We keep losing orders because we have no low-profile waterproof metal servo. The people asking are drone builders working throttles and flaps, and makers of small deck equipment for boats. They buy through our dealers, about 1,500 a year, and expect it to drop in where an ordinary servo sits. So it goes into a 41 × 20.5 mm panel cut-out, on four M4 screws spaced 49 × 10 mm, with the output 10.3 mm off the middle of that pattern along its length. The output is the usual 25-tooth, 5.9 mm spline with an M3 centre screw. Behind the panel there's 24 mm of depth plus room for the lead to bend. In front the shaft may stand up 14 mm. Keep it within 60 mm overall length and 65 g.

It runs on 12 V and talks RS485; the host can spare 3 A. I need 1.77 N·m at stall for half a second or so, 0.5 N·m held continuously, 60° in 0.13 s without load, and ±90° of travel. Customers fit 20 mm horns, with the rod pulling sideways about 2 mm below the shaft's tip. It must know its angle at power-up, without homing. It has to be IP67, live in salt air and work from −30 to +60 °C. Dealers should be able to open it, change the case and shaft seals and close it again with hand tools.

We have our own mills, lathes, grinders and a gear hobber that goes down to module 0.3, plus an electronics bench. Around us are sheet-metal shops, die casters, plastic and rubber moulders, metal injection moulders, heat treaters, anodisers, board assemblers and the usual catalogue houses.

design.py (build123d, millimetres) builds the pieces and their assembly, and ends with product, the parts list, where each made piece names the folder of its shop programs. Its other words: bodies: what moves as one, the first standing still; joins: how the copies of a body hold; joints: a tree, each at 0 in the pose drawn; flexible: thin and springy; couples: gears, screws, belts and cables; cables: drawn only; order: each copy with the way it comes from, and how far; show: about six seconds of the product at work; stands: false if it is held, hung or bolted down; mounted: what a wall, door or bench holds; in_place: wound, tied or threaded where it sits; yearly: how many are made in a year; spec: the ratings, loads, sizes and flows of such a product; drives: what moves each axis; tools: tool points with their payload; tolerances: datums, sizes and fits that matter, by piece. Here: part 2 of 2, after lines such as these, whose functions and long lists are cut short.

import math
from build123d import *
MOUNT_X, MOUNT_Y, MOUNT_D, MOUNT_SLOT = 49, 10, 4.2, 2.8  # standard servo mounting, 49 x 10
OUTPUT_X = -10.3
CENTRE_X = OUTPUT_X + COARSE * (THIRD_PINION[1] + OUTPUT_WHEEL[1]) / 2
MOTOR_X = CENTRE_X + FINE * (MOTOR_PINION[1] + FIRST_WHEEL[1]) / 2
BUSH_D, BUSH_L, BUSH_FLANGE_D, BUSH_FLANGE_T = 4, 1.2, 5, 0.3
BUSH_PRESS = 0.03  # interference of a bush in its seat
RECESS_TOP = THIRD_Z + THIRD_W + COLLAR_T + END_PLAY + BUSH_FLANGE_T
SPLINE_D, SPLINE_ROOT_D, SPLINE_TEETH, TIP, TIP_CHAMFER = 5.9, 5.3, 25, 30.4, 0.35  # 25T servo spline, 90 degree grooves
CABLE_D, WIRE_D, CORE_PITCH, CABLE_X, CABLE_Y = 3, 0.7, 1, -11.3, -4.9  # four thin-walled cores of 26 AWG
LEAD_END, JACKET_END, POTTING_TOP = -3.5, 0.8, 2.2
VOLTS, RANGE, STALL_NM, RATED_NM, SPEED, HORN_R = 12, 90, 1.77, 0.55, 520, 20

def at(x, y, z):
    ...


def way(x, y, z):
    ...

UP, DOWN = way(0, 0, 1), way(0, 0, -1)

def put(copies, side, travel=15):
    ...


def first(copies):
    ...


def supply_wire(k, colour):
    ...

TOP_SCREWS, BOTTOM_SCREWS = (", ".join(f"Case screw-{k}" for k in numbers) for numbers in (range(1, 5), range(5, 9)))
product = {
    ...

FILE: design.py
    "drives": [{"joint": "output", "by": ["Motor stator-1", "Motor rotor-1"], "rated": RATED_NM, "peak": STALL_NM, "speed": SPEED, "brake": False}],
    "tools": [{"on": "Output shaft-1", "at": at(OUTPUT_X + HORN_R, 0, TIP - 2), "payload_kg": 2.8}],  # on the pin of a 20 mm horn, which is no part of the servo
    # Rails: 12 V, 2.5 A peak, from the host by the lead's red and black cores to socket J1, and through shunt R1 to the surge diode, the bulk capacitors and the bridge;
    #        3.3 V, 60 mA, from regulator U5 behind filter L1, to the controller, both encoders, the current amplifier and the RS485 transceiver.
    # Motor: bridge U2 (5.5 A peak) to its three phase pins in J2; it needs no cable. U7 reads the current at R1: after a second of stall the controller cuts it back to the rated torque.
    #        The thermistor in the winding comes in on J2's other two pins, and at 120 C the bridge is switched off.
    # Encoders: U3 under the output's magnet and U4 under the rotor's sit on the board; they need no cable.
    # Commands: the lead's yellow and white cores, RS485. No brake, no fuse and no stop button: the host fuses and cuts the 12 V.
    "cables": [
        # The lead runs on to the host and ends in free cores; it is drawn only to just outside the grommet
        {"d": CABLE_D, "finish": "black rubber", "through": [["case", at(CABLE_X, CABLE_Y, z), DOWN] for z in (JACKET_END, LEAD_END)]},
        *[supply_wire(k, f"{colour} plastic") for k, colour in enumerate(("white", "yellow", "black", "red"))],
    ],
    "order": [
        {"group": "first gear", "steps": [first("First wheel-1"), put("First pinion-1", UP)]},
        {"group": "second gear", "steps": [first("Second wheel-1"), put("Second pinion-1", UP)]},
        {"group": "third gear", "steps": [first("Third pinion-1"), put("Third wheel-1", UP)]},
        {"group": "motor", "steps": [first("Motor stator-1, Motor rotor-1"), put("Motor pinion-1", UP)]},
        {"group": "output", "steps": [first("Output shaft-1"), put("Magnet holder-1", DOWN), put("Encoder magnet-1", DOWN)]},
        {"group": "top", "steps": [first("Top cover-1"), put("Pin bush-1, Pin bush-2", DOWN)]},
        {"group": "lead", "steps": [first("Cable ferrule-1"), {"put": ["Potting-1"], "in_place": "poured"}, put("Grommet-1", DOWN)]},
        # The lead is plugged in while the board lies open on the bench, and goes into the case with it
        {"group": "board", "steps": [first("Control board-1"), put("Driver chip-1", DOWN), put("Encoder chip-1, Encoder chip-2, Supply socket-1", UP),
                                     put("Insulating film-1", UP), put("@lead", UP), put("Supply plug-1", UP)]},
        {"group": "bottom", "steps": [first("Bottom cover-1"), put("Thermal pad-1", UP)]},
        first("Middle case-1"),
        put("Pin bush-3", UP),
        put("Lower bearing outer ring-1, Lower bearing inner ring-1, Lower bearing balls-1", UP),
        {"put": ["@first gear"], "path": [way(-2.5, 0, 0), way(0, 0, 15)]},  # its bore lies open from above, and the pin is pressed through it at once
        put("Centre pin-1", UP, 20),
        put("@motor", DOWN, 20),
        put("Motor screw-1, Motor screw-2", UP),
        put("@second gear", UP),
        put("@output", UP, 20),
        put("@third gear", UP, 20),
        put("Upper bearing outer ring-1, Upper bearing inner ring-1, Upper bearing balls-1", UP),
        put("Shaft O-ring-1", UP),
        put("Case O-ring-1", UP, 20),
        put("@top", UP, 20),
        put(TOP_SCREWS, UP, 20),
        put("@board", DOWN),
        put("Board screw-1, Board screw-2", DOWN),  # the motor's pins are then soldered on the open side
        put("Case O-ring-2", DOWN),
        put("@bottom", DOWN),  # its hole passes freely along the lead
        put(BOTTOM_SCREWS, DOWN),
    ],
    "show": [{"move": {"output": RANGE}, "seconds": 1.5}, {"move": {"output": -RANGE}, "seconds": 2.5}, {"move": {"output": 30}, "seconds": 1.2}, {"move": {"output": 0}, "seconds": 0.8}],
    "tolerances": {  # the bushes' press fit; the cover's seats are too shallow for a reamer, and are milled to a gauge
        "Pin bush": {"features": [{"at": [(BUSH_D + BUSH_PRESS) / 2, 0, -BUSH_L / 2], "size": "h7"}]},
        "Top cover": {"features": [{"at": [x, BUSH_D / 2, RECESS_TOP + BUSH_L / 2], "size": "H7"} for x in (CENTRE_X, MOTOR_X)]},
    },
    "stands": False,
    "mounted": ["Top cover-1"],
    "spec": {
        "grams": 58,
        "volts": VOLTS, "watts": 29, "ip": 67,
        "mates": [["Output shaft-1", "M3"], ["Top cover-1", f"holes {MOUNT_X}"]],
        "loads": [{"joint": "output", "newton_metres": STALL_NM}, {"on": "Output shaft-1", "newtons": 88, "way": [0, 0, -1], "at": at(OUTPUT_X, 0, TIP - 2)}],
    },
}
